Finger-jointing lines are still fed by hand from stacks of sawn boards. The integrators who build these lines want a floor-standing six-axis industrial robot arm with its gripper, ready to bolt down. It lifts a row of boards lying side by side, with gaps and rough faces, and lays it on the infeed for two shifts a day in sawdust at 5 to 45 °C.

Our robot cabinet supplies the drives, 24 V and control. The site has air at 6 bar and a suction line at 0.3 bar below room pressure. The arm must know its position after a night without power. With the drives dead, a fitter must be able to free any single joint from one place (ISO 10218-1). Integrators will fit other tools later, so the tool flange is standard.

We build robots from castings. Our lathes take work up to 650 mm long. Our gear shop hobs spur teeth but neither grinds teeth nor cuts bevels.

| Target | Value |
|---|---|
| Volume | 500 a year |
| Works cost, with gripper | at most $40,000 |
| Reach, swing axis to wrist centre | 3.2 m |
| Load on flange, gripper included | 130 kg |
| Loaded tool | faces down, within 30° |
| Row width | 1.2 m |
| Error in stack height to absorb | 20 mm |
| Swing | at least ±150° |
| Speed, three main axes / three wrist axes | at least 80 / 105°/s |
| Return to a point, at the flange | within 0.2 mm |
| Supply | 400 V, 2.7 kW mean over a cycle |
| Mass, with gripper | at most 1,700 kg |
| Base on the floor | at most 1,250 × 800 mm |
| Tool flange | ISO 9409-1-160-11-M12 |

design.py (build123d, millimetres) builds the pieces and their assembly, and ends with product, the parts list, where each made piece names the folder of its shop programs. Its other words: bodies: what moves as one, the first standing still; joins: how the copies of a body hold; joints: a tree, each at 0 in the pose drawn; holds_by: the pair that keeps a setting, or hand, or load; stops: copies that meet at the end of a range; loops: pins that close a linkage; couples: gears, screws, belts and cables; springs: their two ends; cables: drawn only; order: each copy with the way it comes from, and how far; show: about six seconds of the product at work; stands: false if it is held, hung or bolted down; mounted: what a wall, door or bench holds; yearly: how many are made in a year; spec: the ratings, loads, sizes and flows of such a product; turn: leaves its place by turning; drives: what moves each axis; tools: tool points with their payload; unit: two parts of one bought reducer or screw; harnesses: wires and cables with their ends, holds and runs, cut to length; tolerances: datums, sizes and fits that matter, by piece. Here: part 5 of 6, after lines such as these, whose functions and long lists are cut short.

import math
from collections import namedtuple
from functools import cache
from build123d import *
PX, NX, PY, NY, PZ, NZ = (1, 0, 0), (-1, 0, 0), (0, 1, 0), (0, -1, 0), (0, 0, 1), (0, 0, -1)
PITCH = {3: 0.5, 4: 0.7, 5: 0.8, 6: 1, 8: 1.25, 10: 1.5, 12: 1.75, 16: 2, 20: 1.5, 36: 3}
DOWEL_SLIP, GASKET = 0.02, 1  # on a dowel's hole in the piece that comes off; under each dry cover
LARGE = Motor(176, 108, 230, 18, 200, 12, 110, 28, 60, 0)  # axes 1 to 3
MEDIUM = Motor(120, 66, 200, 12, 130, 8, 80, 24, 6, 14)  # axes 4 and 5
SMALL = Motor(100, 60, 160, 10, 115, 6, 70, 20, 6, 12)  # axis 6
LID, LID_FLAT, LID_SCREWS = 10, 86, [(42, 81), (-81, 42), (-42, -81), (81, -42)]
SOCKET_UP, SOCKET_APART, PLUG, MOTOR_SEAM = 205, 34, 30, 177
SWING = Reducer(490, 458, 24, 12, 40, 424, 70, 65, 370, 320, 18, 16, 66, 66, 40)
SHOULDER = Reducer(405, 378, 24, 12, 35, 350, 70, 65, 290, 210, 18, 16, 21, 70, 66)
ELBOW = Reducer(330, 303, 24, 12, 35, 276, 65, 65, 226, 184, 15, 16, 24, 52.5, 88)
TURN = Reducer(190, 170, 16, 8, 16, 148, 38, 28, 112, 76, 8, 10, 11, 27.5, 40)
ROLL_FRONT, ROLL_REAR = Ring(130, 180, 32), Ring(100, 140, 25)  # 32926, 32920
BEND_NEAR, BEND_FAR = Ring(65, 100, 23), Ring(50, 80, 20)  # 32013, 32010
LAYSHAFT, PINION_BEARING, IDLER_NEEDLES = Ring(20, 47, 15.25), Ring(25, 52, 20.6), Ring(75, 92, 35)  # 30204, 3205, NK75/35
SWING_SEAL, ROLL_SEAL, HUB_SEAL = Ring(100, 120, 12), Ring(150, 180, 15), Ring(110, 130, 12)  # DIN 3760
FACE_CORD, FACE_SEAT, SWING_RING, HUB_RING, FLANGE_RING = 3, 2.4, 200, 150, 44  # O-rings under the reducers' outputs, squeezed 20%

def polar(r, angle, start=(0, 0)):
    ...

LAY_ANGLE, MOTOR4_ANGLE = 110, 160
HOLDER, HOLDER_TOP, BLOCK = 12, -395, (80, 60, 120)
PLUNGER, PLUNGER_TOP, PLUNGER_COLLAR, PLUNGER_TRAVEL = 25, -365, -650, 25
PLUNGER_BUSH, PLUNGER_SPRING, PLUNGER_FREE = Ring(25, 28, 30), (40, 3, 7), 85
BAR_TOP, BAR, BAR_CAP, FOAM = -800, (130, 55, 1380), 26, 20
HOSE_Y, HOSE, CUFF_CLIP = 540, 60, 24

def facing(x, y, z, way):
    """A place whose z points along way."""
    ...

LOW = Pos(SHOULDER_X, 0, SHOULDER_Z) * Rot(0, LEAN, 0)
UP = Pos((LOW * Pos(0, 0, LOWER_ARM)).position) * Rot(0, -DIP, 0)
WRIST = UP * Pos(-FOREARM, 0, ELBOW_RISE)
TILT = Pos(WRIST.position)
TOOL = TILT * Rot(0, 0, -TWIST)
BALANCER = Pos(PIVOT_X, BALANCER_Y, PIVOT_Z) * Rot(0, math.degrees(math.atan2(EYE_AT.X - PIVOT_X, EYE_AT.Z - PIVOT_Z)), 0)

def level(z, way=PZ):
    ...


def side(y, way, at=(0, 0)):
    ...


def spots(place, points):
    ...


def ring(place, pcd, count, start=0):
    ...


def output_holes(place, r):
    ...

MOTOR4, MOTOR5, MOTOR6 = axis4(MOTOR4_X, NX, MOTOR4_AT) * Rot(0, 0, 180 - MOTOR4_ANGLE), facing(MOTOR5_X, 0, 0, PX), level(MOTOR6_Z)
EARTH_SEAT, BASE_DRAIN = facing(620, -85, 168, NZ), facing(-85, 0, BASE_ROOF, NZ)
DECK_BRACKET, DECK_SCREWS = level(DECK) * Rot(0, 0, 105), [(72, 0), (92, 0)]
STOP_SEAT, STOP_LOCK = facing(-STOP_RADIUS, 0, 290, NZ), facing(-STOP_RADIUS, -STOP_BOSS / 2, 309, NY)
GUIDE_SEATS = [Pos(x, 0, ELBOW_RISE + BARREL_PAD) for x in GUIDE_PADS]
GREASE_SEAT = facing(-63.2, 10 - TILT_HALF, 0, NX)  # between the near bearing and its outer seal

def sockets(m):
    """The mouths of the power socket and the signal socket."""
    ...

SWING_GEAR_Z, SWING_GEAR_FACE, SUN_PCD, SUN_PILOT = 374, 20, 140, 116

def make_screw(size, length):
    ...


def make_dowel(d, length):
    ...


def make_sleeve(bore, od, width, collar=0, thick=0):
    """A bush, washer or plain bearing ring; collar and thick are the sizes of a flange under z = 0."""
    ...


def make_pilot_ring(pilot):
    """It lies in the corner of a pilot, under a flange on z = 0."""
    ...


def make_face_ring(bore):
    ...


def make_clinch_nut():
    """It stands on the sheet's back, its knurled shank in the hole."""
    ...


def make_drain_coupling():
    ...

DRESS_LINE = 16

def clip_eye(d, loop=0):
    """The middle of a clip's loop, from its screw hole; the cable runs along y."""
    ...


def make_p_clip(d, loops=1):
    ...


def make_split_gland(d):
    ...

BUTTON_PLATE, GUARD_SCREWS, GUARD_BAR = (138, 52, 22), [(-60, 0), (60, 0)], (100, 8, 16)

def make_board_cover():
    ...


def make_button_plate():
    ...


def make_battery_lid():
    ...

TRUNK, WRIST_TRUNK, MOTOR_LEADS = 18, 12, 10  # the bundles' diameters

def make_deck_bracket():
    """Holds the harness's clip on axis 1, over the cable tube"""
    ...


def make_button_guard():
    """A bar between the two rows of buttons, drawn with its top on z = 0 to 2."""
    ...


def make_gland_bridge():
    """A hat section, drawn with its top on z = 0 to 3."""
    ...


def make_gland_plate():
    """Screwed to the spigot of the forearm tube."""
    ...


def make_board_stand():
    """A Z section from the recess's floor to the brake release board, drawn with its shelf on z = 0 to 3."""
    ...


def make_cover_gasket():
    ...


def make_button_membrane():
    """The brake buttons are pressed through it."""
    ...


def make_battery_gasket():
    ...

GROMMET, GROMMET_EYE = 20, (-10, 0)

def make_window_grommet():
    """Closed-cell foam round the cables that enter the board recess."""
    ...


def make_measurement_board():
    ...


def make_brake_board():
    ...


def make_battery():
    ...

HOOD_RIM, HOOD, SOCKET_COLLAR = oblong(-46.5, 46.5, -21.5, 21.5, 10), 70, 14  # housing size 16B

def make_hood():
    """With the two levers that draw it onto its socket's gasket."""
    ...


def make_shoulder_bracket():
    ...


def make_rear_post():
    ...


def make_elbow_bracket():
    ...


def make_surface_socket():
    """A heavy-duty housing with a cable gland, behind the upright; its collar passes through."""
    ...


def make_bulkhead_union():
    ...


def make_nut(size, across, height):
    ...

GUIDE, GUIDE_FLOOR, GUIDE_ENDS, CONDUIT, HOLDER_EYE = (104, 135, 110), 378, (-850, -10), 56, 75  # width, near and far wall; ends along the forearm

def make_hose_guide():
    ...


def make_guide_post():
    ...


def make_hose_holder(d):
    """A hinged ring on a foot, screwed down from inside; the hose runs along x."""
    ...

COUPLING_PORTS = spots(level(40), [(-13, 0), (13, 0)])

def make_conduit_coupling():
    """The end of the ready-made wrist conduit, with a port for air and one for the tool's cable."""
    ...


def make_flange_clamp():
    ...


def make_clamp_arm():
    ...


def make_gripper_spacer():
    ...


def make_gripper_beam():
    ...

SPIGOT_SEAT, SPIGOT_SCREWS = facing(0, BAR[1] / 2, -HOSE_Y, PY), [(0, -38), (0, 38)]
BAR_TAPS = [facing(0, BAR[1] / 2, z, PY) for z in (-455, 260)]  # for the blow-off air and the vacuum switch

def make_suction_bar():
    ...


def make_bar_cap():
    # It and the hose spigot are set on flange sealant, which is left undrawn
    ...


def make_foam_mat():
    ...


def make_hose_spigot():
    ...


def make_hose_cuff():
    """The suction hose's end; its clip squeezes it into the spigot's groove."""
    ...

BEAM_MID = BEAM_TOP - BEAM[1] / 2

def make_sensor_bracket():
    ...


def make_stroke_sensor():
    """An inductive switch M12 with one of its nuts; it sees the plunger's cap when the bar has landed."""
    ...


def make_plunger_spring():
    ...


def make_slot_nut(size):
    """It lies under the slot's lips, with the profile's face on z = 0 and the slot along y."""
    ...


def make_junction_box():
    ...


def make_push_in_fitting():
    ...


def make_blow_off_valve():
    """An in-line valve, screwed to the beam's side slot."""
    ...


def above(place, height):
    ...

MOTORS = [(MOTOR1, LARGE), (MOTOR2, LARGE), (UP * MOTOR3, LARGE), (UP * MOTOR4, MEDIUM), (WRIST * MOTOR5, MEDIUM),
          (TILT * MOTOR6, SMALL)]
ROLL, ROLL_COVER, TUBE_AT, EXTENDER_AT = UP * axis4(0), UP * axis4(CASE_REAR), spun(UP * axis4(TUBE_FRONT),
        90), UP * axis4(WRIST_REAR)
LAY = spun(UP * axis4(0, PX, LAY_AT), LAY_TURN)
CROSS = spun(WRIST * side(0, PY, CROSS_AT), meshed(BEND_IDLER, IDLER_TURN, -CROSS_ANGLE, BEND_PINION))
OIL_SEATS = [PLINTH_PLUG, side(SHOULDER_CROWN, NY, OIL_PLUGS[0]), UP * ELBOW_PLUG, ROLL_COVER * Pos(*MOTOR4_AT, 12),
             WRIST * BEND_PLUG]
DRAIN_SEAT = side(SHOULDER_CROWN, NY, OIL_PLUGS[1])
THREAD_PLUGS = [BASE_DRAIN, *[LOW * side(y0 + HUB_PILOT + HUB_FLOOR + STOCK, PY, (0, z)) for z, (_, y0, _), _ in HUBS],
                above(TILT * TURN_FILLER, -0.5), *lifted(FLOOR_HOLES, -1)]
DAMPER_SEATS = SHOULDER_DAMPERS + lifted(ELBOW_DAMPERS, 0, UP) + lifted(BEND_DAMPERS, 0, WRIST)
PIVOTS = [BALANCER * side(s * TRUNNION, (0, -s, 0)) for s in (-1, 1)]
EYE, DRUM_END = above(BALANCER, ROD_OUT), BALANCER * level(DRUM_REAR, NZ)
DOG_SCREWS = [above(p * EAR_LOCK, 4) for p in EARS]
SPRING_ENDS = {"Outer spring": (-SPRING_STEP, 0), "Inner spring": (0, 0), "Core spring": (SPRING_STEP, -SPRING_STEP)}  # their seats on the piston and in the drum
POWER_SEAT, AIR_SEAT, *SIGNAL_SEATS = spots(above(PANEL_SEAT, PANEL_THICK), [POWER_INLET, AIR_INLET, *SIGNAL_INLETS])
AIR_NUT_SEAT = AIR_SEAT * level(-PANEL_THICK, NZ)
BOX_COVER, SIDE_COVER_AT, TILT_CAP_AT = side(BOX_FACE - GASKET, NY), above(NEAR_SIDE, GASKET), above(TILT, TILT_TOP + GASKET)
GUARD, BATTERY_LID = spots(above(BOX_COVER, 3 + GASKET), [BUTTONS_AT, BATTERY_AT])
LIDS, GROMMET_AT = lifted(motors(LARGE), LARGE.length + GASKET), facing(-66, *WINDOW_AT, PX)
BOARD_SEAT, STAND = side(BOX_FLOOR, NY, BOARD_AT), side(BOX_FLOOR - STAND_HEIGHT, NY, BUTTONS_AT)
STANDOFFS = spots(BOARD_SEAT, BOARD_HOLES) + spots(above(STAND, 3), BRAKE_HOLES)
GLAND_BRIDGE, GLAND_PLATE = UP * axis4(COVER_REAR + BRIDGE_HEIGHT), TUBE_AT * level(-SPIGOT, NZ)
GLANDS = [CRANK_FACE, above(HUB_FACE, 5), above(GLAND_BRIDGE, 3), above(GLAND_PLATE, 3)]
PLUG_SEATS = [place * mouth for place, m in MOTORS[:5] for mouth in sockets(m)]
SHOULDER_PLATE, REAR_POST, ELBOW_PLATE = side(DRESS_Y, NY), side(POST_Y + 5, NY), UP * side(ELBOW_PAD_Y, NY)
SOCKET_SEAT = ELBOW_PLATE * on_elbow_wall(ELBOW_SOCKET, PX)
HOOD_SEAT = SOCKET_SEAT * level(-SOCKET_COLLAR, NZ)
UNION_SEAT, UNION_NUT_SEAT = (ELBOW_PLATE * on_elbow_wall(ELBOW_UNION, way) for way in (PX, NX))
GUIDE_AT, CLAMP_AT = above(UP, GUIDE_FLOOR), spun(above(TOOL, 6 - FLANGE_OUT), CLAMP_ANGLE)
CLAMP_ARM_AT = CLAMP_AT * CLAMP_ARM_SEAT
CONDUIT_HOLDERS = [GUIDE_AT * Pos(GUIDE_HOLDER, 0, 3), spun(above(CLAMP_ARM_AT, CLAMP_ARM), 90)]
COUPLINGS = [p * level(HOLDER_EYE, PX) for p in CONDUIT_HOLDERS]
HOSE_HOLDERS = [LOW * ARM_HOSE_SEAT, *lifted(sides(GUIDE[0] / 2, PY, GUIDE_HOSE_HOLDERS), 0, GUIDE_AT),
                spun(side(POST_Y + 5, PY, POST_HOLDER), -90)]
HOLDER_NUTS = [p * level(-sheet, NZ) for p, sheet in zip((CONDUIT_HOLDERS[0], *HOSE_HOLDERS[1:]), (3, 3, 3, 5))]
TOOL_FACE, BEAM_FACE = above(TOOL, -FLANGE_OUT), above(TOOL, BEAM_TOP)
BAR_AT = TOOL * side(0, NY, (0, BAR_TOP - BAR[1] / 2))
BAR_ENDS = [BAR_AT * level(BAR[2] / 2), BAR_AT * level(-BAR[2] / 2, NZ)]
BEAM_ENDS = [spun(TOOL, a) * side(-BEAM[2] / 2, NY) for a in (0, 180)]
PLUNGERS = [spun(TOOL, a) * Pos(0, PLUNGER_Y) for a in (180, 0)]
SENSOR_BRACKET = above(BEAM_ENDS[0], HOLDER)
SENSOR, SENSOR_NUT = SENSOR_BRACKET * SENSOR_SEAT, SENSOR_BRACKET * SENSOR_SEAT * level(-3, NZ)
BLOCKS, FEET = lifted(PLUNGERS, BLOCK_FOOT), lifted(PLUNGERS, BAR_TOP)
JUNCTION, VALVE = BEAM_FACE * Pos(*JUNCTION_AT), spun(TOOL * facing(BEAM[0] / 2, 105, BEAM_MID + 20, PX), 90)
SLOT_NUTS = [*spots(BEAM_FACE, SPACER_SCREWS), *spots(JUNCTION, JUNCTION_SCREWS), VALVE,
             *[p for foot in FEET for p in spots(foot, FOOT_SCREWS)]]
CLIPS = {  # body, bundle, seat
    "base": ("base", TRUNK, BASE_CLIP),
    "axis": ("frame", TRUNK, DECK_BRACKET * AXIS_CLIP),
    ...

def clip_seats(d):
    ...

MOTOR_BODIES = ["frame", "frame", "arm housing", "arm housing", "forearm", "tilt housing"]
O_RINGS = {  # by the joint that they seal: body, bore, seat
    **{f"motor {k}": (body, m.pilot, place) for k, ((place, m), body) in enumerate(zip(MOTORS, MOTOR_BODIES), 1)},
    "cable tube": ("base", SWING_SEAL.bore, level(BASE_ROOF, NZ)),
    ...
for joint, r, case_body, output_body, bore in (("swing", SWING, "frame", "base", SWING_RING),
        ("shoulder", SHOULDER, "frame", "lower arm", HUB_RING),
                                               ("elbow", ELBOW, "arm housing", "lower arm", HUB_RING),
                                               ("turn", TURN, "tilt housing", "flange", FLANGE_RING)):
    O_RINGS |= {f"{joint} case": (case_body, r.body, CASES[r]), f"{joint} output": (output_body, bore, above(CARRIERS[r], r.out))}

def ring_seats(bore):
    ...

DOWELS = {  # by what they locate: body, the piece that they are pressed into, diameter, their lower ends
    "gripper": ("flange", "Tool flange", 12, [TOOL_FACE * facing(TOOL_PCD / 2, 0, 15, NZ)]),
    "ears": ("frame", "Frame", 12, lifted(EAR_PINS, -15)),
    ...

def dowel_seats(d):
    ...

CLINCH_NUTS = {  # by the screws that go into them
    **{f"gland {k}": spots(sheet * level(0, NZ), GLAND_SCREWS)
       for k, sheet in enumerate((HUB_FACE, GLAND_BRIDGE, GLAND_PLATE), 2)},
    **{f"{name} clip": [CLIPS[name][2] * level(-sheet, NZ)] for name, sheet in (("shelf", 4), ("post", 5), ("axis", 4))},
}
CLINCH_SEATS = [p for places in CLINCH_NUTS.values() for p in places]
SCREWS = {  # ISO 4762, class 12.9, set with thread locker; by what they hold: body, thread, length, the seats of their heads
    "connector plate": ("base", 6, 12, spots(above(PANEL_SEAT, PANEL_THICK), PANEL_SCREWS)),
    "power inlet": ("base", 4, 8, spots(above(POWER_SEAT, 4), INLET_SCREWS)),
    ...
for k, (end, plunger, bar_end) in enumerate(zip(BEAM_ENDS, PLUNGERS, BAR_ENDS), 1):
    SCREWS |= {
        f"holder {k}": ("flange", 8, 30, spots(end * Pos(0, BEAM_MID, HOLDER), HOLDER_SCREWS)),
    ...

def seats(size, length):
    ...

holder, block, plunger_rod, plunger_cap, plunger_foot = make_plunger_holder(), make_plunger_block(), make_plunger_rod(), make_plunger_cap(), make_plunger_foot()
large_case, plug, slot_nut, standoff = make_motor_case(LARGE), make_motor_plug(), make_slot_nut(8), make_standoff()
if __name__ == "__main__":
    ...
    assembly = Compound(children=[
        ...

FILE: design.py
        *[p * make_pilot_ring(MEDIUM.pilot) for p in ring_seats(MEDIUM.pilot)],  # O-ring 80
        *[p * make_pilot_ring(SMALL.pilot) for p in ring_seats(SMALL.pilot)],  # O-ring 70
        *[p * make_pilot_ring(SWING_SEAL.bore) for p in ring_seats(SWING_SEAL.bore)],  # O-ring 100
        *[p * make_pilot_ring(LAYSHAFT.od) for p in ring_seats(LAYSHAFT.od)],  # O-ring 47
        *[p * make_pilot_ring(SWING.body) for p in ring_seats(SWING.body)],  # O-ring 424
        *[p * make_pilot_ring(SHOULDER.body) for p in ring_seats(SHOULDER.body)],  # O-ring 350
        *[p * make_pilot_ring(ELBOW.body) for p in ring_seats(ELBOW.body)],  # O-ring 276
        *[p * make_pilot_ring(TURN.body) for p in ring_seats(TURN.body)],  # O-ring 148
        *[p * make_face_ring(SWING_RING) for p in ring_seats(SWING_RING)],  # O-ring 200
        *[p * make_face_ring(HUB_RING) for p in ring_seats(HUB_RING)],  # O-ring 150
        *[p * make_face_ring(FLANGE_RING) for p in ring_seats(FLANGE_RING)],  # O-ring 44
        DRAIN_SEAT * make_drain_coupling(),  # Drain coupling-1
        above(BOARD_SEAT, 10) * make_measurement_board(),  # Measurement board-1
        STAND * make_board_stand(),  # Board stand-1
        above(STAND, 13) * make_brake_board(),  # Brake board-1
        *[p * standoff for p in STANDOFFS],  # Standoff
        BOX_COVER * make_board_cover(),  # Board cover-1
        above(BOX_COVER, -GASKET) * make_cover_gasket(),  # Cover gasket-1
        GUARD * make_button_plate(),  # Button plate-1
        above(GUARD, -GASKET) * make_button_membrane(),  # Button membrane-1
        above(GUARD, 2 + GUARD_BAR[2]) * make_button_guard(),  # Button guard-1
        BATTERY_LID * make_battery_lid(),  # Battery lid-1
        above(BATTERY_LID, -GASKET) * make_battery_gasket(),  # Battery gasket-1
        GROMMET_AT * make_window_grommet(),  # Window grommet-1
        above(BATTERY_LID, -17) * make_battery(),  # Battery-1
        DECK_BRACKET * make_deck_bracket(),  # Deck bracket-1
        GLAND_BRIDGE * make_gland_bridge(),  # Gland bridge-1
        *[p * make_split_gland(TRUNK) for p in GLANDS[:2]],  # Trunk gland
        *[p * make_split_gland(WRIST_TRUNK) for p in GLANDS[2:]],  # Wrist gland
        GLAND_PLATE * make_gland_plate(),  # Gland plate-1
        *[p * make_clinch_nut() for p in CLINCH_SEATS],  # Clinch nut
        *[p * make_p_clip(TRUNK) for p in clip_seats(TRUNK)],  # P-clip 18
        *[p * make_p_clip(MOTOR_LEADS) for p in clip_seats(MOTOR_LEADS)],  # P-clip 10
        *[p * make_p_clip(DRESS_LINE, 2) for p in clip_seats(DRESS_LINE)],  # P-clip 16
        SHOULDER_PLATE * make_shoulder_bracket(),  # Shoulder bracket-1
        REAR_POST * make_rear_post(),  # Rear post-1
        ELBOW_PLATE * make_elbow_bracket(),  # Elbow bracket-1
        SOCKET_SEAT * make_surface_socket(),  # Elbow socket-1
        HOOD_SEAT * make_hood(),  # Elbow hood-1
        *[p * make_bulkhead_union() for p in (UNION_SEAT, AIR_SEAT)],  # Bulkhead union
        *[p * make_nut(20, 27, 7) for p in (UNION_NUT_SEAT, AIR_NUT_SEAT)],  # Union nut
        *[UP * p * make_guide_post() for p in GUIDE_SEATS],  # Guide post
        GUIDE_AT * make_hose_guide(),  # Hose guide-1
        *[p * make_hose_holder(CONDUIT) for p in CONDUIT_HOLDERS],  # Conduit holder
        *[p * make_conduit_coupling() for p in COUPLINGS],  # Conduit coupling
        *[p * make_hose_holder(HOSE) for p in HOSE_HOLDERS],  # Hose holder
        *[p * make_nut(8, 13, 6.8) for p in HOLDER_NUTS],  # Nut M8
        CLAMP_AT * make_flange_clamp(),  # Flange clamp-1
        CLAMP_ARM_AT * make_clamp_arm(),  # Clamp arm-1
        *[p * make_dowel(12, 30) for p in dowel_seats(12)],  # Dowel
        *[p * make_dowel(8, 20) for p in dowel_seats(8)],  # Small dowel
        BEAM_FACE * make_gripper_spacer(),  # Gripper spacer-1
        TOOL * side(0, NY, (0, BEAM_MID)) * make_gripper_beam(),  # Gripper beam-1
        JUNCTION * make_junction_box(),  # Junction box-1
        VALVE * make_blow_off_valve(),  # Air valve-1
        *[p * holder for p in BEAM_ENDS],  # Plunger holder
        SENSOR_BRACKET * make_sensor_bracket(),  # Sensor bracket-1
        SENSOR * make_stroke_sensor(),  # Stroke sensor-1
        SENSOR_NUT * make_nut(12, 17, 4),  # Sensor nut-1
        *[p * block for p in BLOCKS],  # Plunger block
        *[above(p, z) * make_sleeve(*PLUNGER_BUSH) for p in BLOCKS for z in (0, BLOCK[2] - PLUNGER_BUSH.width)],  # Plunger bush
        *[p * plunger_rod for p in PLUNGERS],  # Plunger rod
        *[above(p, PLUNGER_COLLAR) * make_plunger_spring() for p in PLUNGERS],  # Plunger spring
        *[above(p, BLOCK[2]) * plunger_cap for p in BLOCKS],  # Plunger cap
        *[p * plunger_foot for p in FEET],  # Plunger foot
        BAR_AT * make_suction_bar(),  # Suction bar-1
        *[p * make_bar_cap() for p in BAR_ENDS],  # Bar cap
        above(TOOL, BAR_TOP - BAR[1] - FOAM) * make_foam_mat(),  # Foam mat-1
        BAR_AT * SPIGOT_SEAT * make_hose_spigot(),  # Hose spigot-1
        BAR_AT * SPIGOT_SEAT * make_hose_cuff(),  # Hose cuff-1
        *[BAR_AT * p * make_push_in_fitting() for p in BAR_TAPS],  # Push-in fitting
        *[p * slot_nut for p in SLOT_NUTS],  # Slot nut
        CLIPS["beam"][2] * make_slot_nut(6),  # Clip slot nut-1
        *[p * make_screw(3, 6) for p in seats(3, 6)],  # Screw M3x6
        *[p * make_screw(3, 8) for p in seats(3, 8)],  # Screw M3x8
        *[p * make_screw(4, 8) for p in seats(4, 8)],  # Screw M4x8
        *[p * make_screw(4, 12) for p in seats(4, 12)],  # Screw M4x12
        *[p * make_screw(5, 12) for p in seats(5, 12)],  # Screw M5x12
        *[p * make_screw(5, 16) for p in seats(5, 16)],  # Screw M5x16
        *[p * make_screw(6, 12) for p in seats(6, 12)],  # Screw M6x12
        *[p * make_screw(6, 16) for p in seats(6, 16)],  # Screw M6x16
        *[p * make_screw(6, 20) for p in seats(6, 20)],  # Screw M6x20
        *[p * make_screw(6, 25) for p in seats(6, 25)],  # Screw M6x25
        *[p * make_screw(6, 30) for p in seats(6, 30)],  # Screw M6x30
        *[p * make_screw(6, 70) for p in seats(6, 70)],  # Screw M6x70
        *[p * make_screw(8, 16) for p in seats(8, 16)],  # Screw M8x16
        *[p * make_screw(8, 20) for p in seats(8, 20)],  # Screw M8x20
        *[p * make_screw(8, 25) for p in seats(8, 25)],  # Screw M8x25
        *[p * make_screw(8, 30) for p in seats(8, 30)],  # Screw M8x30
        *[p * make_screw(8, 40) for p in seats(8, 40)],  # Screw M8x40
        *[p * make_screw(8, 45) for p in seats(8, 45)],  # Screw M8x45
        *[p * make_screw(8, 60) for p in seats(8, 60)],  # Screw M8x60
        *[p * make_screw(8, 80) for p in seats(8, 80)],  # Screw M8x80
        *[p * make_screw(10, 16) for p in seats(10, 16)],  # Screw M10x16
        *[p * make_screw(10, 20) for p in seats(10, 20)],  # Screw M10x20
        *[p * make_screw(10, 25) for p in seats(10, 25)],  # Screw M10x25
        *[p * make_screw(10, 35) for p in seats(10, 35)],  # Screw M10x35
        *[p * make_screw(10, 55) for p in seats(10, 55)],  # Screw M10x55
        *[p * make_screw(10, 110) for p in seats(10, 110)],  # Screw M10x110
        *[p * make_screw(12, 30) for p in seats(12, 30)],  # Screw M12x30
        *[p * make_screw(12, 35) for p in seats(12, 35)],  # Screw M12x35
        *[p * make_screw(12, 40) for p in seats(12, 40)],  # Screw M12x40
        *[p * make_screw(12, 50) for p in seats(12, 50)],  # Screw M12x50
        *[p * make_screw(12, 55) for p in seats(12, 55)],  # Screw M12x55
        *[p * make_screw(12, 60) for p in seats(12, 60)],  # Screw M12x60
        *[p * make_screw(16, 60) for p in seats(16, 60)],  # Screw M16x60
        *[p * make_screw(16, 65) for p in seats(16, 65)],  # Screw M16x65
        *[p * make_screw(16, 160) for p in seats(16, 160)],  # Screw M16x160
    ])


# ======== The product
def xyz(place):
    return list(place.position)


def way(place):
    return list(Plane(place).z_dir)


def back(place):
    return place * level(0, NZ)


def copies(name, *numbers):
    return [f"{name}-{k}" for k in numbers]


def one(*names):
    return [f"{name}-1" for name in names]


def screws(job):
    _, size, length, places = SCREWS[job]
    first = next(k for k, p in enumerate(seats(size, length), 1) if p is places[0])
    return copies(f"Screw M{size}x{length}", *range(first, first + len(places)))


def made(material, finish, *names, **more):
    return {name: {"folder": name.lower().replace(" ", "_"), "material": material, "finish": finish, **more} for name in names}


def bought(what, finish, grams, material="steel", **more):
    return {"bought": what, "material": material, "finish": finish, "grams": grams, **more}


def threads(places, size, depth, male=False, pitch=0):
    return [{"male": male, "d": size, "pitch": pitch or PITCH[size], "from": xyz(p), "to": xyz(above(p, -depth))} for p in places]


CREAM, BLACK, STEEL, ZINC, ALUMINIUM = "#e8e4d4 paint", "black paint", "ground steel", "zinc steel", "anodised aluminium"
MOTOR_NAMES, REDUCER_NAMES = {LARGE: "Large", MEDIUM: "Medium", SMALL: "Small"}, {SWING: "Swing", SHOULDER: "Shoulder",
        ELBOW: "Elbow", TURN: "Turn"}
RATIO = {r: 1 + r.pins * r.planet / r.sun for r in REDUCER_NAMES}  # 41, 221, 193.5 and 101
TAPER_NAMES = {"Front roll": ("32926", ROLL_FRONT, 2400), "Rear roll": ("32920", ROLL_REAR, 1150),
               "Near bend": ("32013", BEND_NEAR, 630),
               "Far bend": ("32010", BEND_FAR, 380), "Shaft": ("30204", LAYSHAFT, 120)}


def motor_pieces(m, rating, kg):
    shares = {"case": (CREAM, 0.2, "aluminium"), "stator": ("copper", 0.42, "laminated steel and copper"),
              "rotor": (STEEL, 0.23, "steel"),
              "bearing": (STEEL, 0.005, "steel"), "brake": ("blackened steel", 0.13, "steel"),
              "resolver": ("copper", 0.01, "laminated steel and copper")}
    pieces = {f"{MOTOR_NAMES[m]} motor {part}": bought(f"AC servo motor 400 V {rating}, with resolver and 24 V brake", finish,
            1000 * kg * share, material)
              for part, (finish, share, material) in shares.items()}
    if m is LARGE:
        pieces["Large motor case"]["threads"] = threads(spots(level(m.length), LID_SCREWS), 5, 12)
        pieces["Large motor rotor"]["threads"] = threads([level(-m.reach, NZ)], 10, 24)
    return pieces


def reducer_pieces(r, torque, kg):
    shares = {"reducer case": 0.31, "reducer carrier": 0.37, "reducer disc": 0.09, "reducer crank": 0.025, "reducer bearing": 0.025,
              "input gear": 0.04 if r is SWING else 0.007}
    pieces = {f"{REDUCER_NAMES[r]} {part}": bought(f"cycloidal reducer {RATIO[r]:g} to 1, {torque} N m, with main bearings",
            CREAM if part == "reducer case" else STEEL, 1000 * kg * share)
              for part, share in shares.items()}
    pieces[f"{REDUCER_NAMES[r]} reducer carrier"]["threads"] = threads(output_holes(level(r.out), r), r.out_screw, 2 * r.out_screw)
    if r is SWING:
        pieces["Swing input gear"]["threads"] = threads(ring(level(SWING_GEAR_Z), SUN_PCD, 6), 8, 15)
    return pieces


def motor_copy(k, part):
    """A part of the motor of axis k."""
    m = MOTORS[k - 1][1]
    return f"{MOTOR_NAMES[m]} motor {part}-{[size for _, size in MOTORS[:k]].count(m)}"


def stator(k):
    name, n = motor_copy(k, "bearing").split("-")
    return [motor_copy(k, part) for part in ("case", "stator", "brake", "resolver")] + copies(name, 2 * int(n) - 1, 2 * int(n))


def motor_fittings(k):
    return copies("Motor plug", 2 * k - 1, 2 * k) * (k < 6) + [f"Motor lid-{k}", f"Lid gasket-{k}"] * (k < 4)


def case(r):
    return one(f"{REDUCER_NAMES[r]} reducer case") + copies(f"{REDUCER_NAMES[r]} reducer bearing", 1, 2)


def carrier(r):
    name = f"{REDUCER_NAMES[r]} reducer"
    return one(f"{name} carrier") + copies(f"{name} disc", 1, 2) + copies(f"{name} crank", 1, 2, 3)


def clip(name):
    _, d, seat = CLIPS[name]
    return f"P-clip {d}-{clip_seats(d).index(seat) + 1}"


def o_ring(job):
    _, bore, seat = O_RINGS[job]
    return f"O-ring {bore}-{ring_seats(bore).index(seat) + 1}"


def clinch_nuts(job):
    return copies("Clinch nut", *[CLINCH_SEATS.index(p) + 1 for p in CLINCH_NUTS[job]])


def dowels(job):
    _, _, d, places = DOWELS[job]
    return copies("Dowel" if d == 12 else "Small dowel", *[dowel_seats(d).index(p) + 1 for p in places])


def bearing(name, k=1):
    return [f"{name} bearing cup-{k}", f"{name} bearing cone-{k}"]


BODIES = {
    "base": one("Base", "Connector plate", "Power inlet", "Cable tube", "Thread plug") + copies("Signal inlet", 1, 2)
    + ["Bulkhead union-2", "Union nut-2"] + carrier(SWING),
    "frame": one("Frame", "Stop pin", "Set screw", "Swing seal", "Drain coupling", "Measurement board", "Board stand", "Brake board",
                 "Board cover", "Cover gasket", "Button plate", "Button membrane", "Button guard", "Battery lid", "Battery gasket",
                 "Battery", "Window grommet", "Deck bracket", "Shoulder bracket", "Rear post") + case(SWING) + case(SHOULDER)
    + ["Hose holder-4", "Nut M8-4"] + copies("Thread plug", 5, 6, 7) + copies("Standoff", *range(1, 9))
    + [copy for name in ("Balancer ear", "Pivot pin", "Dog screw", "Damper", "Oil plug") for copy in copies(name, 1, 2)],
    "swing gear": one("Swing gear", "Swing input gear"),
    "lower arm": one("Lower arm", "Hub cover", "Balancer crank", "Crank pin", "Eye spacer", "Eye washer", "Eye bearing inner ring",
                     "Hose holder") + carrier(SHOULDER) + carrier(ELBOW) + copies("Trunk gland", 1, 2)
    + copies("Thread plug", 2, 3) + ["Lock nut-2"],
    "balancer": one("Balancer drum", "Balancer cover", "Drum liner", "Rod bush", "Rod wiper", *SPRING_ENDS) + copies("Pivot bush", 1, 2),
    "piston": one("Piston rod", "Rod eye", "Piston", "Lock nut", "Eye bearing outer ring", "Circlip", "Spring pin", "Guide band"),
    "arm housing": one("Arm housing", "Roll gear cover", "Roll seal", "Hub seal", "Front roll bearing cup", "Rear roll bearing cup",
                       "Wrist gland", "Elbow bracket", "Elbow socket", "Elbow hood",
                       "Bulkhead union", "Union nut", "Hose guide", "Conduit holder",
                       "Conduit coupling") + case(ELBOW) + ["Gland bridge-1"] + copies("Hose holder", 2, 3) + copies("Nut M8", 1, 2,
                               3) + copies("Damper", 3, 4) + copies("Oil plug", 3, 4)
    + [copy for name in ("Shaft bearing cup", "Eccentric ring", "Guide post") for copy in copies(name, 1, 2)],
    "layshaft": one("Roll layshaft", "Layshaft key", "First wheel", "Shaft shim") + copies("Shaft bearing cone", 1, 2),

    "forearm": one("Roll shaft", "Roll wheel", "Roll shim", "Front roll bearing cone", "Rear roll bearing cone", "Forearm tube",
                   "Arm extender", "Wrist housing", "Wrist side cover", "Wrist gear cover",
                   "Pinion cartridge", "Pinion bearing outer ring", "Bearing retainer", "Bearing cap", "Idler pin", "Bend stub",
                   "Idler sleeve", "Sealing washer", "Side gasket", "Near bend bearing cone", "Far bend bearing cup")
    + copies("Shaft bearing cup", 3, 4) + copies("Thrust washer", 1, 2) + copies("Damper", 5, 6) + ["Oil plug-5", "Hub seal-2",
            "Gland plate-1", "Wrist gland-2"],
    "cross shaft": one("Cross shaft", "Cross shaft key", "Hypoid wheel") + copies("Shaft bearing cone", 3, 4)
    + copies("Shaft shim", 2, 3),
    "idler": one("Bend idler", "Needle bearing"),
    "tilt housing": one("Tilt housing", "Tilt cap", "Turn gear housing", "Bend wheel", "Bend shim", "Near bend bearing cup",
                        "Far bend bearing cone", "Outer bend seal", "Inner bend seal", "Grease nipple", "Cap gasket")
    + case(TURN) + ["Thread plug-4"],
    "flange": one("Tool flange", "Flange clamp", "Clamp arm", "Gripper spacer", "Gripper beam", "Junction box", "Air valve",
                  "Clip slot nut", "Sensor bracket", "Stroke sensor", "Sensor nut")
    + carrier(TURN) + ["Conduit holder-2", "Conduit coupling-2"]
    + copies("Plunger bush", 1, 2, 3, 4) + copies("Slot nut", *range(1, 8)) + [copy
            for name in ("Plunger holder", "Plunger block", "Plunger spring") for copy in copies(name, 1, 2)],
    "suction bar": one("Suction bar", "Foam mat", "Hose spigot", "Hose cuff") + copies("Slot nut", *range(8, 16))
    + [copy for name in ("Plunger rod", "Plunger cap", "Plunger foot", "Bar cap", "Push-in fitting")
       for copy in copies(name, 1, 2)],
    "rotor 1": one("Swing pinion", "Pinion washer"), "rotor 2": one("Shoulder input gear"), "rotor 3": one("Elbow input gear"),
    "rotor 4": one("First pinion"), "rotor 6": one("Turn input gear"),
    "rotor 5": one("Motor spline", "Hypoid pinion", "Pinion shim", "Pinion bearing inner ring", "Pinion nut"),
}
for name, (body, *_) in CLIPS.items():
    BODIES[body].append(clip(name))
for k, body in enumerate(MOTOR_BODIES, 1):
    BODIES[body] += stator(k) + motor_fittings(k)
    BODIES[f"rotor {k}"].append(motor_copy(k, "rotor"))
for job, (body, *_) in SCREWS.items():
    BODIES[body] += screws(job) + (clinch_nuts(job) if job in CLINCH_NUTS else [])
for job, (body, *_) in O_RINGS.items():
    BODIES[body].append(o_ring(job))
for job, (body, *_) in DOWELS.items():
    BODIES[body] += dowels(job)
CLINCHED = dict(zip(CLINCH_NUTS, one("Hub cover", "Gland bridge", "Gland plate", "Shoulder bracket", "Rear post", "Deck bracket")))


def hinge(name, on, moves, place, *limits):
    return {"name": name, "type": "hinge", "on": on, "moves": moves, "at": xyz(place), "axis": way(place),
            **({"range": list(limits)} if limits else {})}


def geared(follows, drive, wheel, pinion, *between):
    return {"follows": follows, "drive": drive, "ratio": -wheel.teeth / pinion.teeth, "between": one(*between)}


def reduced(follows, drive, ratio, r):
    return {"follows": follows, "drive": drive, "ratio": ratio,
            "between": one(f"{REDUCER_NAMES[r]} input gear", f"{REDUCER_NAMES[r]} reducer crank"), "unit": True}


def put(names, place=None, travel=0):
    """A step of the assembly: the copies come down the place's z."""
    return {"put": [names] if isinstance(names, str) else names, **({"from": way(place), "travel": travel} if place else {})}


def driven(job):
    return put(screws(job), SCREWS[job][3][0], SCREWS[job][2] + 1)


def driven_singly(job):
    return [put(name, seat, 120) for name, seat in zip(screws(job), SCREWS[job][3])]


def sealed(job, travel):
    return [put(o_ring(job), SCREWS[job][3][0], travel)] if job in O_RINGS else []


def fitted(names, job, travel):
    """The copies come from the side that their screws come from, after their O-ring, and are screwed down."""
    return [*sealed(job, travel), put(names, SCREWS[job][3][0], travel), driven(job)]


def covered(gasket, names, job, travel):
    return [put(gasket, SCREWS[job][3][0], travel), *fitted(names, job, travel)]


def pinned(job, travel=25):
    return put(dowels(job), DOWELS[job][3][0], travel)


def group(name, *steps):
    return {"group": name, "steps": list(steps)}


def clinched(nuts, job, travel, *more):
    """A sheet gets its clinch nuts, and is screwed on."""
    return [group(job, put(CLINCHED[nuts]), put(clinch_nuts(nuts), CLINCH_NUTS[nuts][0], 5), *more), *fitted(f"@{job}", job, travel)]


def motor_steps(k, *gearing):
    """Motors 4 to 6 are ordered with their pinions: their maker presses the shank into the bare rotor, so no force passes a bearing."""
    (place, m), job = MOTORS[k - 1], f"motor {k}"
    lid_steps = covered(f"Lid gasket-{k}", f"Motor lid-{k}", f"lid {k}", 20) if m is LARGE else []
    plug_steps = [put(copies("Motor plug", 2 * k - 1, 2 * k), PLUG_SEATS[2 * k - 1], 20)] if k < 6 else []
    return [group(job, put(stator(k) + [motor_copy(k, "rotor")]), *gearing), *sealed(job, 130), put(f"@{job}", place, 130),
            put(screws(job), place, m.length + 40), *lid_steps, *plug_steps]


def gland(k):
    return f"Trunk gland-{k}" if k < 3 else f"Wrist gland-{k - 2}"


def gland_steps(k):
    return fitted(gland(k), f"gland {k}", 20)


def clip_steps(*names):
    return [step for name in names for step in fitted(clip(name), f"{name} clip", 15)]


def holder_steps(names, job):
    return [put(names, SCREWS[job][3][0], 170), put(screws(job), SCREWS[job][3][0], 170)]


def plunger_steps(k):
    """From the rod up: it is screwed to its foot, and the foot to the bar."""
    return [group(f"plunger {k}", put(f"Plunger rod-{k}"), *fitted(f"Plunger foot-{k}", f"plunger rod {k}", 20)),
            *fitted(f"@plunger {k}", f"foot {k}", 20), put(f"Plunger spring-{k}", TOOL, 200)]


def block_steps(k):
    return [*fitted(f"Plunger holder-{k}", f"holder {k}", 20), *fitted(f"Plunger block-{k}", f"block {k}", 20),
            put(f"Plunger bush-{2 * k - 1}", back(TOOL), 40), put(f"Plunger bush-{2 * k}", TOOL, 40)]


TOP, UNDER, FAR, NEAR = Pos(), level(0, NZ), side(0, PY), side(0, NY)
ORDER = [  # each cone of a taper bearing is pressed on its shaft first; all but the layshaft's are listed here with their cups
    group("turntable", put("Frame-1"), put("Stop pin-1", UNDER, 45), put("Set screw-1", STOP_LOCK, 22), pinned("ears"),
          put(copies("Balancer ear", 1, 2), TOP, 30), driven("ears"),
          group("swing reducer", put(case(SWING) + carrier(SWING) + one("Swing input gear")),
                *fitted("Swing gear-1", "swing gear", 30)),
          *fitted("@swing reducer", "swing case", 140), *fitted("Base-1", "swing output", 80),
          *fitted("Cable tube-1", "cable tube", 280),
          put("Thread plug-1", UNDER, 12), *clip_steps("base", "supply"), driven("earth")),
    put("@turntable"), put("Swing seal-1", TOP, 20), *clinched("axis clip", "deck bracket", 20),
    group("connector plate", put("Connector plate-1"), put("Bulkhead union-2", AIR_SEAT, 40), put("Union nut-2", AIR_NUT_SEAT, 35)),
    *fitted("@connector plate", "connector plate", 40), *fitted("Power inlet-1", "power inlet", 20),
    *fitted(copies("Signal inlet", 1, 2), "signal inlet", 20),
    *motor_steps(1, put("Swing pinion-1", UNDER, 60), *fitted("Pinion washer-1", "swing pinion", 10)),
    *fitted(case(SHOULDER) + carrier(SHOULDER), "shoulder case", 110),
    *[put(f"Damper-{k}", DAMPER_SEATS[k - 1], 12) for k in (1, 2)],
    *fitted("Lower arm-1", "shoulder output", 80), *motor_steps(2, *fitted("Shoulder input gear-1", "input gear 2", 60)),
    group("upper arm", put("Arm housing-1"), put(bearing("Front roll"), back(ROLL), 50), put("Roll seal-1", back(ROLL), 20),
          put(bearing("Rear roll"), ROLL, 110),
          group("forearm", put("Forearm tube-1"), put("Roll shaft-1", ROLL, 40), put(screws("roll shaft"), ROLL, 60),
                pinned("roll wheel")),
          put("@forearm", back(ROLL), 490), put("Roll shim-1", ROLL, 100),
          group("front ring", put("Eccentric ring-1"), put("Shaft bearing cup-1", ROLL, 20)), put("@front ring", ROLL, 100),
          group("roll gears", put("Roll layshaft-1"), put("Layshaft key-1", LAY * level(0, PX), 10),
                put("First wheel-1", back(ROLL), 40), put("Shaft bearing cone-1", back(ROLL), 20), put("Shaft shim-1", ROLL, 20),
                put("Shaft bearing cone-2", ROLL, 20),
                # The roll wheel won't pass the rear cone, so it is meshed from the side and lowered with the layshaft.
                put("Roll wheel-1", ROLL * Rot(0, 0, LAY_ANGLE) * level(0, NX), 20)),
          *fitted("@roll gears", "roll wheel", 110), pinned("roll cover"),
          group("roll cover", put("Roll gear cover-1"), put("Eccentric ring-2", back(ROLL), 20), put("Shaft bearing cup-2", back(ROLL), 20),
                put("Hub seal-1", back(ROLL), 20)), *fitted("@roll cover", "roll cover", 30),
          *motor_steps(4, put("First pinion-1", ROLL, 30)), *clinched("gland 3", "bridge", 20),
          *fitted(case(ELBOW) + carrier(ELBOW), "elbow case", 100), *[put(f"Damper-{k}", DAMPER_SEATS[k - 1], 12) for k in (3, 4)]),
    put(o_ring("elbow output"), NEAR, 20), put("@upper arm", NEAR, 80), driven("elbow output"),
    *motor_steps(3, *fitted("Elbow input gear-1", "input gear 3", 60)),
    put(copies("Thread plug", 2, 3), FAR, 180), *clinched("gland 2", "hub cover", 20), *clinched("gland 4", "gland plate", 20),
    group("balancer", put("Balancer drum-1"), put("Drum liner-1", DRUM_END, 290), put("Rod bush-1", BALANCER, 95),
          put("Rod wiper-1", BALANCER, 60), *[put(f"Pivot bush-{k}", back(p), 25) for k, p in enumerate(PIVOTS, 1)],
          put(one(*SPRING_ENDS), DRUM_END, 530),  # the drum is closed in a press, and jack screws push the piston until the eye is pinned
          group("piston", put("Piston rod-1"), put("Piston-1", DRUM_END, 80), put("Lock nut-1", DRUM_END, 40),
                put("Guide band-1") | {"in_place": "wound"}),
          put("@piston", DRUM_END, 670), *fitted("Balancer cover-1", "drum cover", 20),
          group("eye", put("Rod eye-1"), put(one("Eye bearing inner ring", "Eye bearing outer ring"), FAR, 45),
                put("Circlip-1", FAR, 15)),
          put("@eye", BALANCER, 60), put("Spring pin-1", FAR, 45), put("Crank pin-1", NEAR, 125)),
    put("@balancer", level(0, PX), 650), *[put(f"Pivot pin-{k}", back(p), 76) for k, p in enumerate(PIVOTS, 1)],
    put(copies("Dog screw", 1, 2), DOG_SCREWS[0], 27),
    put("Eye spacer-1", FAR, 90), *fitted("Balancer crank-1", "crank", 80), put("Eye washer-1", FAR, 50), put("Lock nut-2", FAR, 45),
    put(copies("Thread plug", 5, 6, 7), NEAR, 190), put("Window grommet-1", GROMMET_AT, 30),
    put(copies("Standoff", 1, 2, 3, 4), NEAR, 10), *fitted("Measurement board-1", "measurement board", 170),
    group("brake unit", put("Board stand-1"), put(copies("Standoff", 5, 6, 7, 8), NEAR, 10),
          *fitted("Brake board-1", "brake board", 10)), *fitted("@brake unit", "board stand", 180),
    {"put": [clip("arm")], "path": [[-10, -10, 8], [0, -180, 0]]}, put(screws("arm clip"), NEAR, 180),
    *clip_steps("axis", "tower", "nose", "barrel"), *[step for k in (1, 2, 3, 4) for step in gland_steps(k)],
    put("Arm extender-1", back(ROLL), 50), *driven_singly("tube"),
    group("wrist", put("Wrist housing-1"), put("Hub seal-2", FAR, 60), pinned("bend cover"),
          *[put(f"Damper-{k}", DAMPER_SEATS[k - 1], 12) for k in (5, 6)],
          group("tilt", put("Turn gear housing-1"), *motor_steps(6, put("Turn input gear-1", UNDER, 30)),
                group("tilt housing", put("Tilt housing-1"), put("Inner bend seal-1", NEAR, 50), put(bearing("Near bend"), NEAR, 40),
                      put("Outer bend seal-1", NEAR, 15), put("Grease nipple-1", TILT * GREASE_SEAT, 10)),
                put("@tilt housing", TOP, 190),
                *fitted(case(TURN) + carrier(TURN), "turn case", 60), *fitted("Tool flange-1", "turn output", 20),
                put("Thread plug-4", THREAD_PLUGS[3], 12), *covered("Cap gasket-1", "Tilt cap-1", "tilt cap", 30)),
          put("@tilt", WRIST * level(0, NX), 260), *fitted("Bend stub-1", "stub", 75), pinned("bend wheel", 75),
          *fitted("Bend wheel-1", "bend wheel", 65),
          group("cross shaft", put("Cross shaft-1"), put("Cross shaft key-1", CROSS * level(0, PX), 10),
                put("Hypoid wheel-1", NEAR, 180)), put("@cross shaft", FAR, 280),
          put("Shaft shim-3", NEAR, 25), put(bearing("Shaft", 3), NEAR, 25), *fitted("Bearing cap-1", "bearing cap", 10),
          put("Idler pin-1", FAR, 60), put("Idler sleeve-1", FAR, 60), put("Thrust washer-1", FAR, 60),
          group("idler", put("Bend idler-1"), put("Needle bearing-1", FAR, 40)), put("@idler", FAR, 60),
          put("Thrust washer-2", FAR, 20), put(["Bend shim-1", "Shaft shim-2"], FAR, 25),
          group("bend cover", put("Wrist gear cover-1"), put(bearing("Far bend"), NEAR, 25), put(bearing("Shaft", 4), NEAR, 20)),
          *fitted("@bend cover", "bend cover", 25), *fitted("Sealing washer-1", "idler", 10),
          group("cartridge", put("Pinion cartridge-1"), put(one("Pinion bearing inner ring", "Pinion bearing outer ring"),
                  back(ROLL), 25), *fitted("Bearing retainer-1", "retainer", 10), put("Pinion shim-1", back(ROLL), 10),
                put("Hypoid pinion-1", back(ROLL), 80), put("Pinion nut-1", ROLL, 35)),
          *fitted("@cartridge", "cartridge", 190), *motor_steps(5, put("Motor spline-1", back(ROLL), 30)), *clip_steps("wrist")),
    put("@wrist", back(ROLL), 160), *driven_singly("extender"), *covered("Side gasket-1", "Wrist side cover-1", "side cover", 40),
    *covered("Cover gasket-1", "Board cover-1", "board cover", 20), *clip_steps("cover"),
    put("Button membrane-1", NEAR, 10), put("Button plate-1", NEAR, 10), *fitted("Button guard-1", "button plate", 10),
    group("battery", put("Battery lid-1"), put("Battery-1", FAR, 10)), *covered("Battery gasket-1", "@battery", "battery lid", 40),
    *[put(f"Oil plug-{k}", p, 15) for k, p in enumerate(OIL_SEATS, 1)], put("Drain coupling-1", NEAR, 15),
    *clinched("shelf clip", "shoulder bracket", 20),
    *clinched("post clip", "rear post", 20, *holder_steps("Hose holder-4", "post holder"), put("Nut M8-4", HOLDER_NUTS[3], 15)),
    group("elbow bracket", put("Elbow bracket-1"), *fitted("Elbow socket-1", "elbow socket", 20),
          put("Elbow hood-1", HOOD_SEAT, 20), put("Bulkhead union-1", UNION_SEAT, 40), put("Union nut-1", UNION_NUT_SEAT, 35)),
    *fitted("@elbow bracket", "elbow bracket", 20), *clip_steps("post", "shelf", "shin", "thigh", "outer nose",
            "loops", "cheek"), driven("wing"), put(copies("Guide post", 1, 2), UP, 20),
    group("hose guide", put("Hose guide-1"), *holder_steps("Conduit holder-1", "guide holder"),
          *holder_steps(copies("Hose holder", 2, 3), "hose holders"),
          *[put(f"Nut M8-{k}", p, 15) for k, p in enumerate(HOLDER_NUTS[:3], 1)]),
    *holder_steps("Hose holder-1", "arm holder"), *fitted("@hose guide", "hose guide", 20),
    put("Flange clamp-1", UNDER, 30), driven("flange clamp"), put("Clamp arm-1", CLAMP_ARM_AT, 20),
    *holder_steps("Conduit holder-2", "tool holder"),
    *[put(f"Conduit coupling-{k}", back(p), 60) for k, p in enumerate(COUPLINGS, 1)], pinned("gripper"),
    group("gripper", put("Gripper beam-1"), put(copies("Slot nut", *range(1, 8)), BEAM_ENDS[0], 380),
          put("Gripper spacer-1", TOP, 20), *driven_singly("beam"), *fitted("Junction box-1", "junction box", 20),
          *fitted("Air valve-1", "valve", 20), put("Clip slot nut-1", BEAM_ENDS[1], 140), *clip_steps("beam"), *block_steps(1),
          *block_steps(2), *fitted("Sensor bracket-1", "sensor", 20), put("Stroke sensor-1", SENSOR, 25),
          put("Sensor nut-1", SENSOR_NUT, 20),
          group("suction bar", put("Suction bar-1"), put(copies("Slot nut", *range(8, 12)), BAR_ENDS[0], 420),
                put(copies("Slot nut", *range(12, 16)), BAR_ENDS[1], 420),
                *fitted("Bar cap-1", "bar cap 1", 20), *fitted("Bar cap-2", "bar cap 2", 20), put("Foam mat-1", UNDER, 20),
                *fitted("Hose spigot-1", "spigot", 20), put("Hose cuff-1", TOOL, 40), put(copies("Push-in fitting", 1, 2), TOOL, 10),
                *plunger_steps(1), *plunger_steps(2)),
          put("@suction bar", UNDER, 130), *fitted("Plunger cap-1", "plunger cap 1", 10),
          *fitted("Plunger cap-2", "plunger cap 2", 10)),
    put("@gripper", UNDER, 20), *driven_singly("gripper"),
]


# ======== Wiring
# The drives, fuses, contactors and stop circuit are in the controller's cabinet; its two cables end at the connector plate.
# Earth: a core to each motor's case, and one from the power inlet to a screw of its own in the base.
# Motor rails: three phases of up to 400 V and an earth core from each drive, power inlet to each motor's power plug; 24, 7 and 4.4 A at rated torque, up to 2.5 times that for seconds.
# The windings give 1.67, 2.6 and 1.6 N m to the ampere, and so 335, 285 and 310 V at the axes' top speeds.
# Brake rail: 24 V, 5 A from the cabinet's brake contactor, power inlet to the brake board, which feeds each brake through a diode; a stop cuts it, and a 33 V suppressor lets each brake close at once.
# Release rail: 24 V, 1 A, always on, to the brake board's six buttons.
# Logic rail: 24 V, 0.3 A, with the serial link, signal inlet to the measurement board; without it, the board's 3.6 V battery pulses the resolvers and counts their turns.
# Each resolver and winding thermistor has a screened cable from its motor's signal plug to the measurement board, where the screen's drain wire is grounded.
# Tool rail: 24 V, 1 A, and air at 6 bar, from the connector plate up axis 1 and through the dress pack to the gripper's junction box and valve.
# Every single wire is insulated for 600 V, and outside the castings the harness lies in a closed sleeve.
PHASE_WIRE = {LARGE: ("AWG12", 14), MEDIUM: ("AWG18", 4.2), SMALL: ("AWG18", 2.6)}  # amps over a working cycle
BRAKE_AMPS, WIRE = {LARGE: 1, MEDIUM: 0.7, SMALL: 0.5}, "PTFE flex 600 V"
RESOLVER_CORES = ("EXC", "EXC_RET", "SIN{}", "SIN{}_RET", "COS{}", "COS{}_RET", "TEMP{}", "GND", "SCREEN")
LINK_CORES = ("+24V", "GND", "RX_A", "RX_B", "TX_Y", "TX_Z", "SCREEN")
TOOL_CORES = ("TOOL_0V", "TOOL_24V", "BLOW_OFF", "VACUUM", "STROKE")
CORE_COLOURS = ("white", "brown", "green", "yellow", "grey", "pink", "blue", "red")  # DIN 47100


def point(frame, x, y, z):
    return xyz(frame * Pos(x, y, z))


def through(place, **by):
    return {"at": xyz(place), "along": way(place), **by}


def clipped(name, loop=0):
    _, d, seat = CLIPS[name]
    return through(seat * clip_eye(d, loop) * FAR, by=clip(name))


def socket_end(on, by, place, **more):
    return {"on": on, "by": by, "at": xyz(place), "out": way(place), "row": list(Plane(place).x_dir), **more}


def motor_ends(k):
    power = "M23 6" if MOTORS[k - 1][1] is LARGE else "M17 6"
    return {f"{kind} {k}": socket_end(motor_copy(k, "case"), plug, above(PLUG_SEATS[n - 1], PLUG), drawn=f"Motor plug-{n}")
            for kind, plug, n in (("power", power, 2 * k - 1), ("signal", "M17 9", 2 * k))}


WRIST_PLUGS = {"power": ("Mini-Fit 2x3", -14), "signal": ("Micro-Fit 2x5", 14)}  # of motor 6, in the extender beside those of motor 5


def wrist_plug(kind, mate, out):
    plug, z = WRIST_PLUGS[kind]
    place = WRIST * facing(600, -56, z, out)
    return {"by": plug, "mates": f"{mate}.{kind} 6", "body": "forearm", "at": xyz(place), "out": way(place), "row": way(WRIST)}


def motor_cores(k):
    """Net, wire and amps, by the pins of a motor's power plug."""
    m = MOTORS[k - 1][1]
    size, amps = PHASE_WIRE[m]
    return [*[(f"{phase}{k}", f"{size} {WIRE} {colour}", amps) for phase, colour in zip("UVW", ("brown", "black", "grey"))],
            ("PE", f"{size} {WIRE} green-yellow", 0),
            (f"BRAKE{k}", f"AWG22 {WIRE} red", BRAKE_AMPS[m]), ("GND", f"AWG22 {WIRE} blue", BRAKE_AMPS[m])]


def motor_wires(k):
    sources = [*[f"inlet.{4 * k - 4 + pin}" for pin in (1, 2, 3, 4)], f"brakes.{k}", f"brakes.{8 + k}"]
    return [[net, source, f"power {k}.{pin}", *wire] for pin, (source, (net, *wire)) in enumerate(zip(sources, motor_cores(k)), 1)]


def screened(size, d, start, end, nets, amps, first=0):
    """A cable of twisted pairs; the last net is its screen's drain wire."""
    colours = (*CORE_COLOURS[:len(nets) - 1], "black")
    return {"kind": f"{len(nets)}x{size} screened robot cable, twisted pairs and drain wire", "d": d, "from": start, "to": end,
            "cores": [[net, str(first + pin), str(pin), colour, amps] for pin, (net, colour) in enumerate(zip(nets, colours), 1)]}


def resolver_cable(k, start, first=0):
    return screened(0.14, 5.4, start, f"signal {k}", [net.format(k) for net in RESOLVER_CORES], 0.05, first)


def sleeved(cover, *runs):
    return [{"via": list(run), "cover": cover} for run in runs]


def line(name, kind, d, cover, start, via, end, holds=None, **more):
    """A harness of one cable or hose."""
    return {"name": name, "ends": {"start": start, "end": end}, "holds": holds or {},
            "runs": sleeved(cover, ("start", *via, "end")),
            "cables": [{"kind": kind, "d": d, "from": "start", "to": "end", **more}]}


def dress_line(name, kind, cover, loop, start, first, last, end, **more):
    """From the connector plate it rises on axis 1, runs over the balancer, and goes in a loop to the lower arm and up to the elbow bracket."""
    step = (DRESS_LINE + 2) * loop
    via = (first, "supply", 1350, [300, 45, 80 - step], [150, 15 - step, 30], [-5, 14 - 1.5 * step, 170], [-20, 14 - 1.5 * step, 440],
           [-45, 10 - step, 720], "shelf", 850 + step, [220, -95, 838 + step], [350 + step, -20, 845 + step], [410 + step, 220, 880],
           "post", 1750, [340, 740 + step, 830], [60, 740 + step, 600], [-230, 590 + step, 640], point(LOW, -60, 400 + step, 150),
           "shin", 385, "thigh",
           1170, point(LOW, -40, 430 + step, 1130), point(UP, -60, 540 + step, 0), point(UP, -280, 440, 140 + step),
           point(UP, -260, 220, 120 + step), "outer nose",
           400 + 3 * step, point(UP, -245, 0, 330 + step), "loops", *last)
    holds = {name: clipped(name, loop) for name in ("supply", "shelf", "post", "shin", "thigh", "outer nose", "loops")}
    return line(name, kind, DRESS_LINE - 1, cover, start, via, end, holds, **more)


AIR_PORTS, TOOL_PORTS = ([socket_end(f"Conduit coupling-{k}", by, p * port) for k, p in enumerate(COUPLINGS, 1)]
                         for by, port in zip(("fitting", "mould"), COUPLING_PORTS))
STUB_LOOP = [point(WRIST, 20, -148, -80), point(WRIST, -70, -152, -35), point(WRIST, -55, -158, 30), point(WRIST, 0, -120, 5)]
SERVICE_LOOP = [point(WRIST, 835 - 20 * k, *polar(55, 90 * k - 90)) for k in range(4)]  # the wrist is plugged while it hangs 250 off the extender
HARNESSES = [
    {"name": "Arm", "after": screws("barrel clip")[0],
     "ends": {"inlet": socket_end("Power inlet-1", "solder", POWER_SEAT * level(-12, NZ), pitch=3),
              "link inlet": socket_end("Signal inlet-1", "solder", SIGNAL_SEATS[0] * level(-12, NZ), pitch=2),
              "earth": {"on": screws("earth")[0], "by": "ring M6", "at": xyz(EARTH_SEAT), "out": PY, "row": NZ},
              "brakes": {"board": "Brake board-1", "ref": "J1"}, "link": {"board": "Measurement board-1", "ref": "J1"},
              **{f"resolvers {k}": {"board": "Measurement board-1", "ref": f"J{k + 1}", "keyed": "by the length of its branch"}
                 for k in (1, 2, 3)},
              **{name: end for k in range(1, 6) for name, end in motor_ends(k).items()},
              **{f"{kind} 6": wrist_plug(kind, "Wrist", PX) for kind in WRIST_PLUGS}},
     "holds": {**{name: clipped(name) for name in ("base", "axis", "tower", "arm", "nose", "barrel")},
               "cover": clipped("cover") | {"after": clip("cover")},
               **{f"gland {k}": through(above(place, 16), by=gland(k), after=gland(k)) for k, place in enumerate(GLANDS, 1)},
               "window": through(GROMMET_AT * Pos(*GROMMET_EYE, GROMMET / 2), by="Window grommet-1"),
               "deck": through(level(520)), "recess": through(GROMMET_AT * facing(*GROMMET_EYE, -29, NZ)),
               "crown": through(UP * facing(-203, 50, 322, NY)),
               "extender": through(WRIST * facing(720, -15, 0, NX))},
     "runs": [["link inlet", 195, "base"], ["inlet", 150, "earth"],
              *[["recess", length, end] for end, length in (("brakes", 190), ("link", 160), ("resolvers 1", 190),
                      ("resolvers 2", 150), ("resolvers 3", 130))],
              ["extender", 135, "signal 5"], ["extender", 125, "signal 6"],
              *sleeved("braid", ("inlet", 175, "base", 910, [330, -10, 75], [150, 0, 35], [20, 0, 160], "axis"),
                       ("gland 1", 690, point(LOW, 0, 190, 50), point(LOW, 0, 180, 200), "arm", 765, point(LOW, 0, 240, 800),
                        point(LOW, 0, 266, 1080), point(LOW, 0, 262, 1220), "gland 2"),
                       ("gland 3", 1045, "gland 4", 420, *SERVICE_LOOP, "extender"),
                       ("extender", 130, "power 5"), ("extender", 120, "power 6")),
              *sleeved("sleeve", ("axis", 47, "deck", 225, [5, -45, 585], [10, -105, 560], "window", 39, "recess"),
                       ("deck", 240, [-20, 30, 580], [-90, 63, 540], "tower", 940, [-290, 160, 440], [-330, 400, 510],
                        [-320, 485, 680], "gland 1"),
                       ("gland 2", 760, point(UP, -60, 470, 30), point(UP, -210, 420, 110), point(UP, -225, 220, 125), "nose", 155, "crown"),
                       ("crown", 780, point(UP, -150, 85, 290), point(UP, 100, 100, 320), point(UP, 280, 105, 330),
                        point(UP, 385, 50, 250), "gland 3"),
                       ("crown", 280, "barrel"), *[("barrel", 300, point(UP, -215, -150, 20), f"{kind} 3") for kind in ("power", "signal")],
                       ("crown", 245, "power 4"), ("crown", 210, "signal 4")),
              *sleeved("white sleeve", ("deck", 345, [35, -100, 550], [25, -230, 560], "cover"),
                       *[("cover", 560, [-190, -300, 470], [-300, -360, 520], f"{kind} 2") for kind in ("power", "signal")],
                       *[("deck", 410, [-10, -120, 600], [-20, -270, 615], f"{kind} 1") for kind in ("power", "signal")])],
     "wires": [*[wire for k in range(1, 7) for wire in motor_wires(k)],
               ["BRAKE_24V", "inlet.25", "brakes.7", f"AWG18 {WIRE} red", 4.9],
               ["RELEASE_24V", "inlet.26", "brakes.8", f"AWG18 {WIRE} orange", 1],
               ["GND", "inlet.27", "brakes.15", f"AWG18 {WIRE} blue", 4.9], ["PE", "inlet.28", "earth.1", f"AWG12 {WIRE} green-yellow", 0]],
     "cables": [*[resolver_cable(k, f"resolvers {(k + 1) // 2}", (k - 1) % 2 * len(RESOLVER_CORES)) for k in range(1, 7)],
                screened(0.08, 4, "link inlet", "link", LINK_CORES, 0.3)]},
    {"name": "Wrist", "after": screws("wrist clip")[0],
     "ends": {**{f"{kind} lead": socket_end(motor_copy(6, "case"), "lead", TILT * MOTOR6 * mouth)
                 for kind, mouth in zip(WRIST_PLUGS, sockets(SMALL))},
              **{f"{kind} 6": wrist_plug(kind, "Arm", NX) for kind in WRIST_PLUGS}},
     "holds": {"fork": through(WRIST * facing(490, -72, 0, NX)), "wrist": clipped("wrist")},
     "runs": sleeved("braid", ("power 6", 110, "fork"), ("signal 6", 110, "fork"),
                     ("fork", 362, point(WRIST, 420, -76, 0), point(WRIST, 330, -138, -10), "wrist"),
                     *[("wrist", 450, *STUB_LOOP, f"{kind} lead") for kind in WRIST_PLUGS]),
     "wires": [[net, f"power lead.{pin}", f"power 6.{pin}", *wire] for pin, (net, *wire) in enumerate(motor_cores(6), 1)],
     "cables": [resolver_cable(6, "signal lead")]},
    {"name": "Battery", "after": screws("barrel clip")[0],
     "ends": {"cell": socket_end("Battery-1", "JST XH 2", BATTERY_LID * facing(15, 0, -34, NZ)),
              "board": {"board": "Measurement board-1", "ref": "J5"}},
     "runs": [["cell", 180, "board"]],
     "wires": [["VBAT_IN", "cell.1", "board.1", "AWG22 red", 0.01], ["GND", "cell.2", "board.2", "AWG22 black", 0.01]]},
    dress_line("Tool supply", "5x0.75 hybrid robot cable", "sleeve", 0,
               socket_end("Signal inlet-2", "solder", SIGNAL_SEATS[1] * level(-12, NZ), pitch=2), 205,
               (760, point(UP, -360, -125, 50), point(UP, -415, -100, -70), point(UP, -360, -50, -175)),
               socket_end("Elbow socket-1", "heavy-duty", above(HOOD_SEAT, HOOD + 24), drawn="Elbow hood-1"),
               cores=[[net, str(pin), str(pin), colour, 1] for pin, (net, colour) in enumerate(zip(TOOL_CORES, CORE_COLOURS), 1)]),
    dress_line("Air supply", "PU hose", "orange sleeve", 1, socket_end("Bulkhead union-2", "fitting", above(AIR_NUT_SEAT, 28)), 190,
               (800, point(UP, -380, -145, 60), point(UP, -436, -120, -70), point(UP, -373, -90, -175)),
               socket_end("Bulkhead union-1", "fitting", above(UNION_NUT_SEAT, 28))),
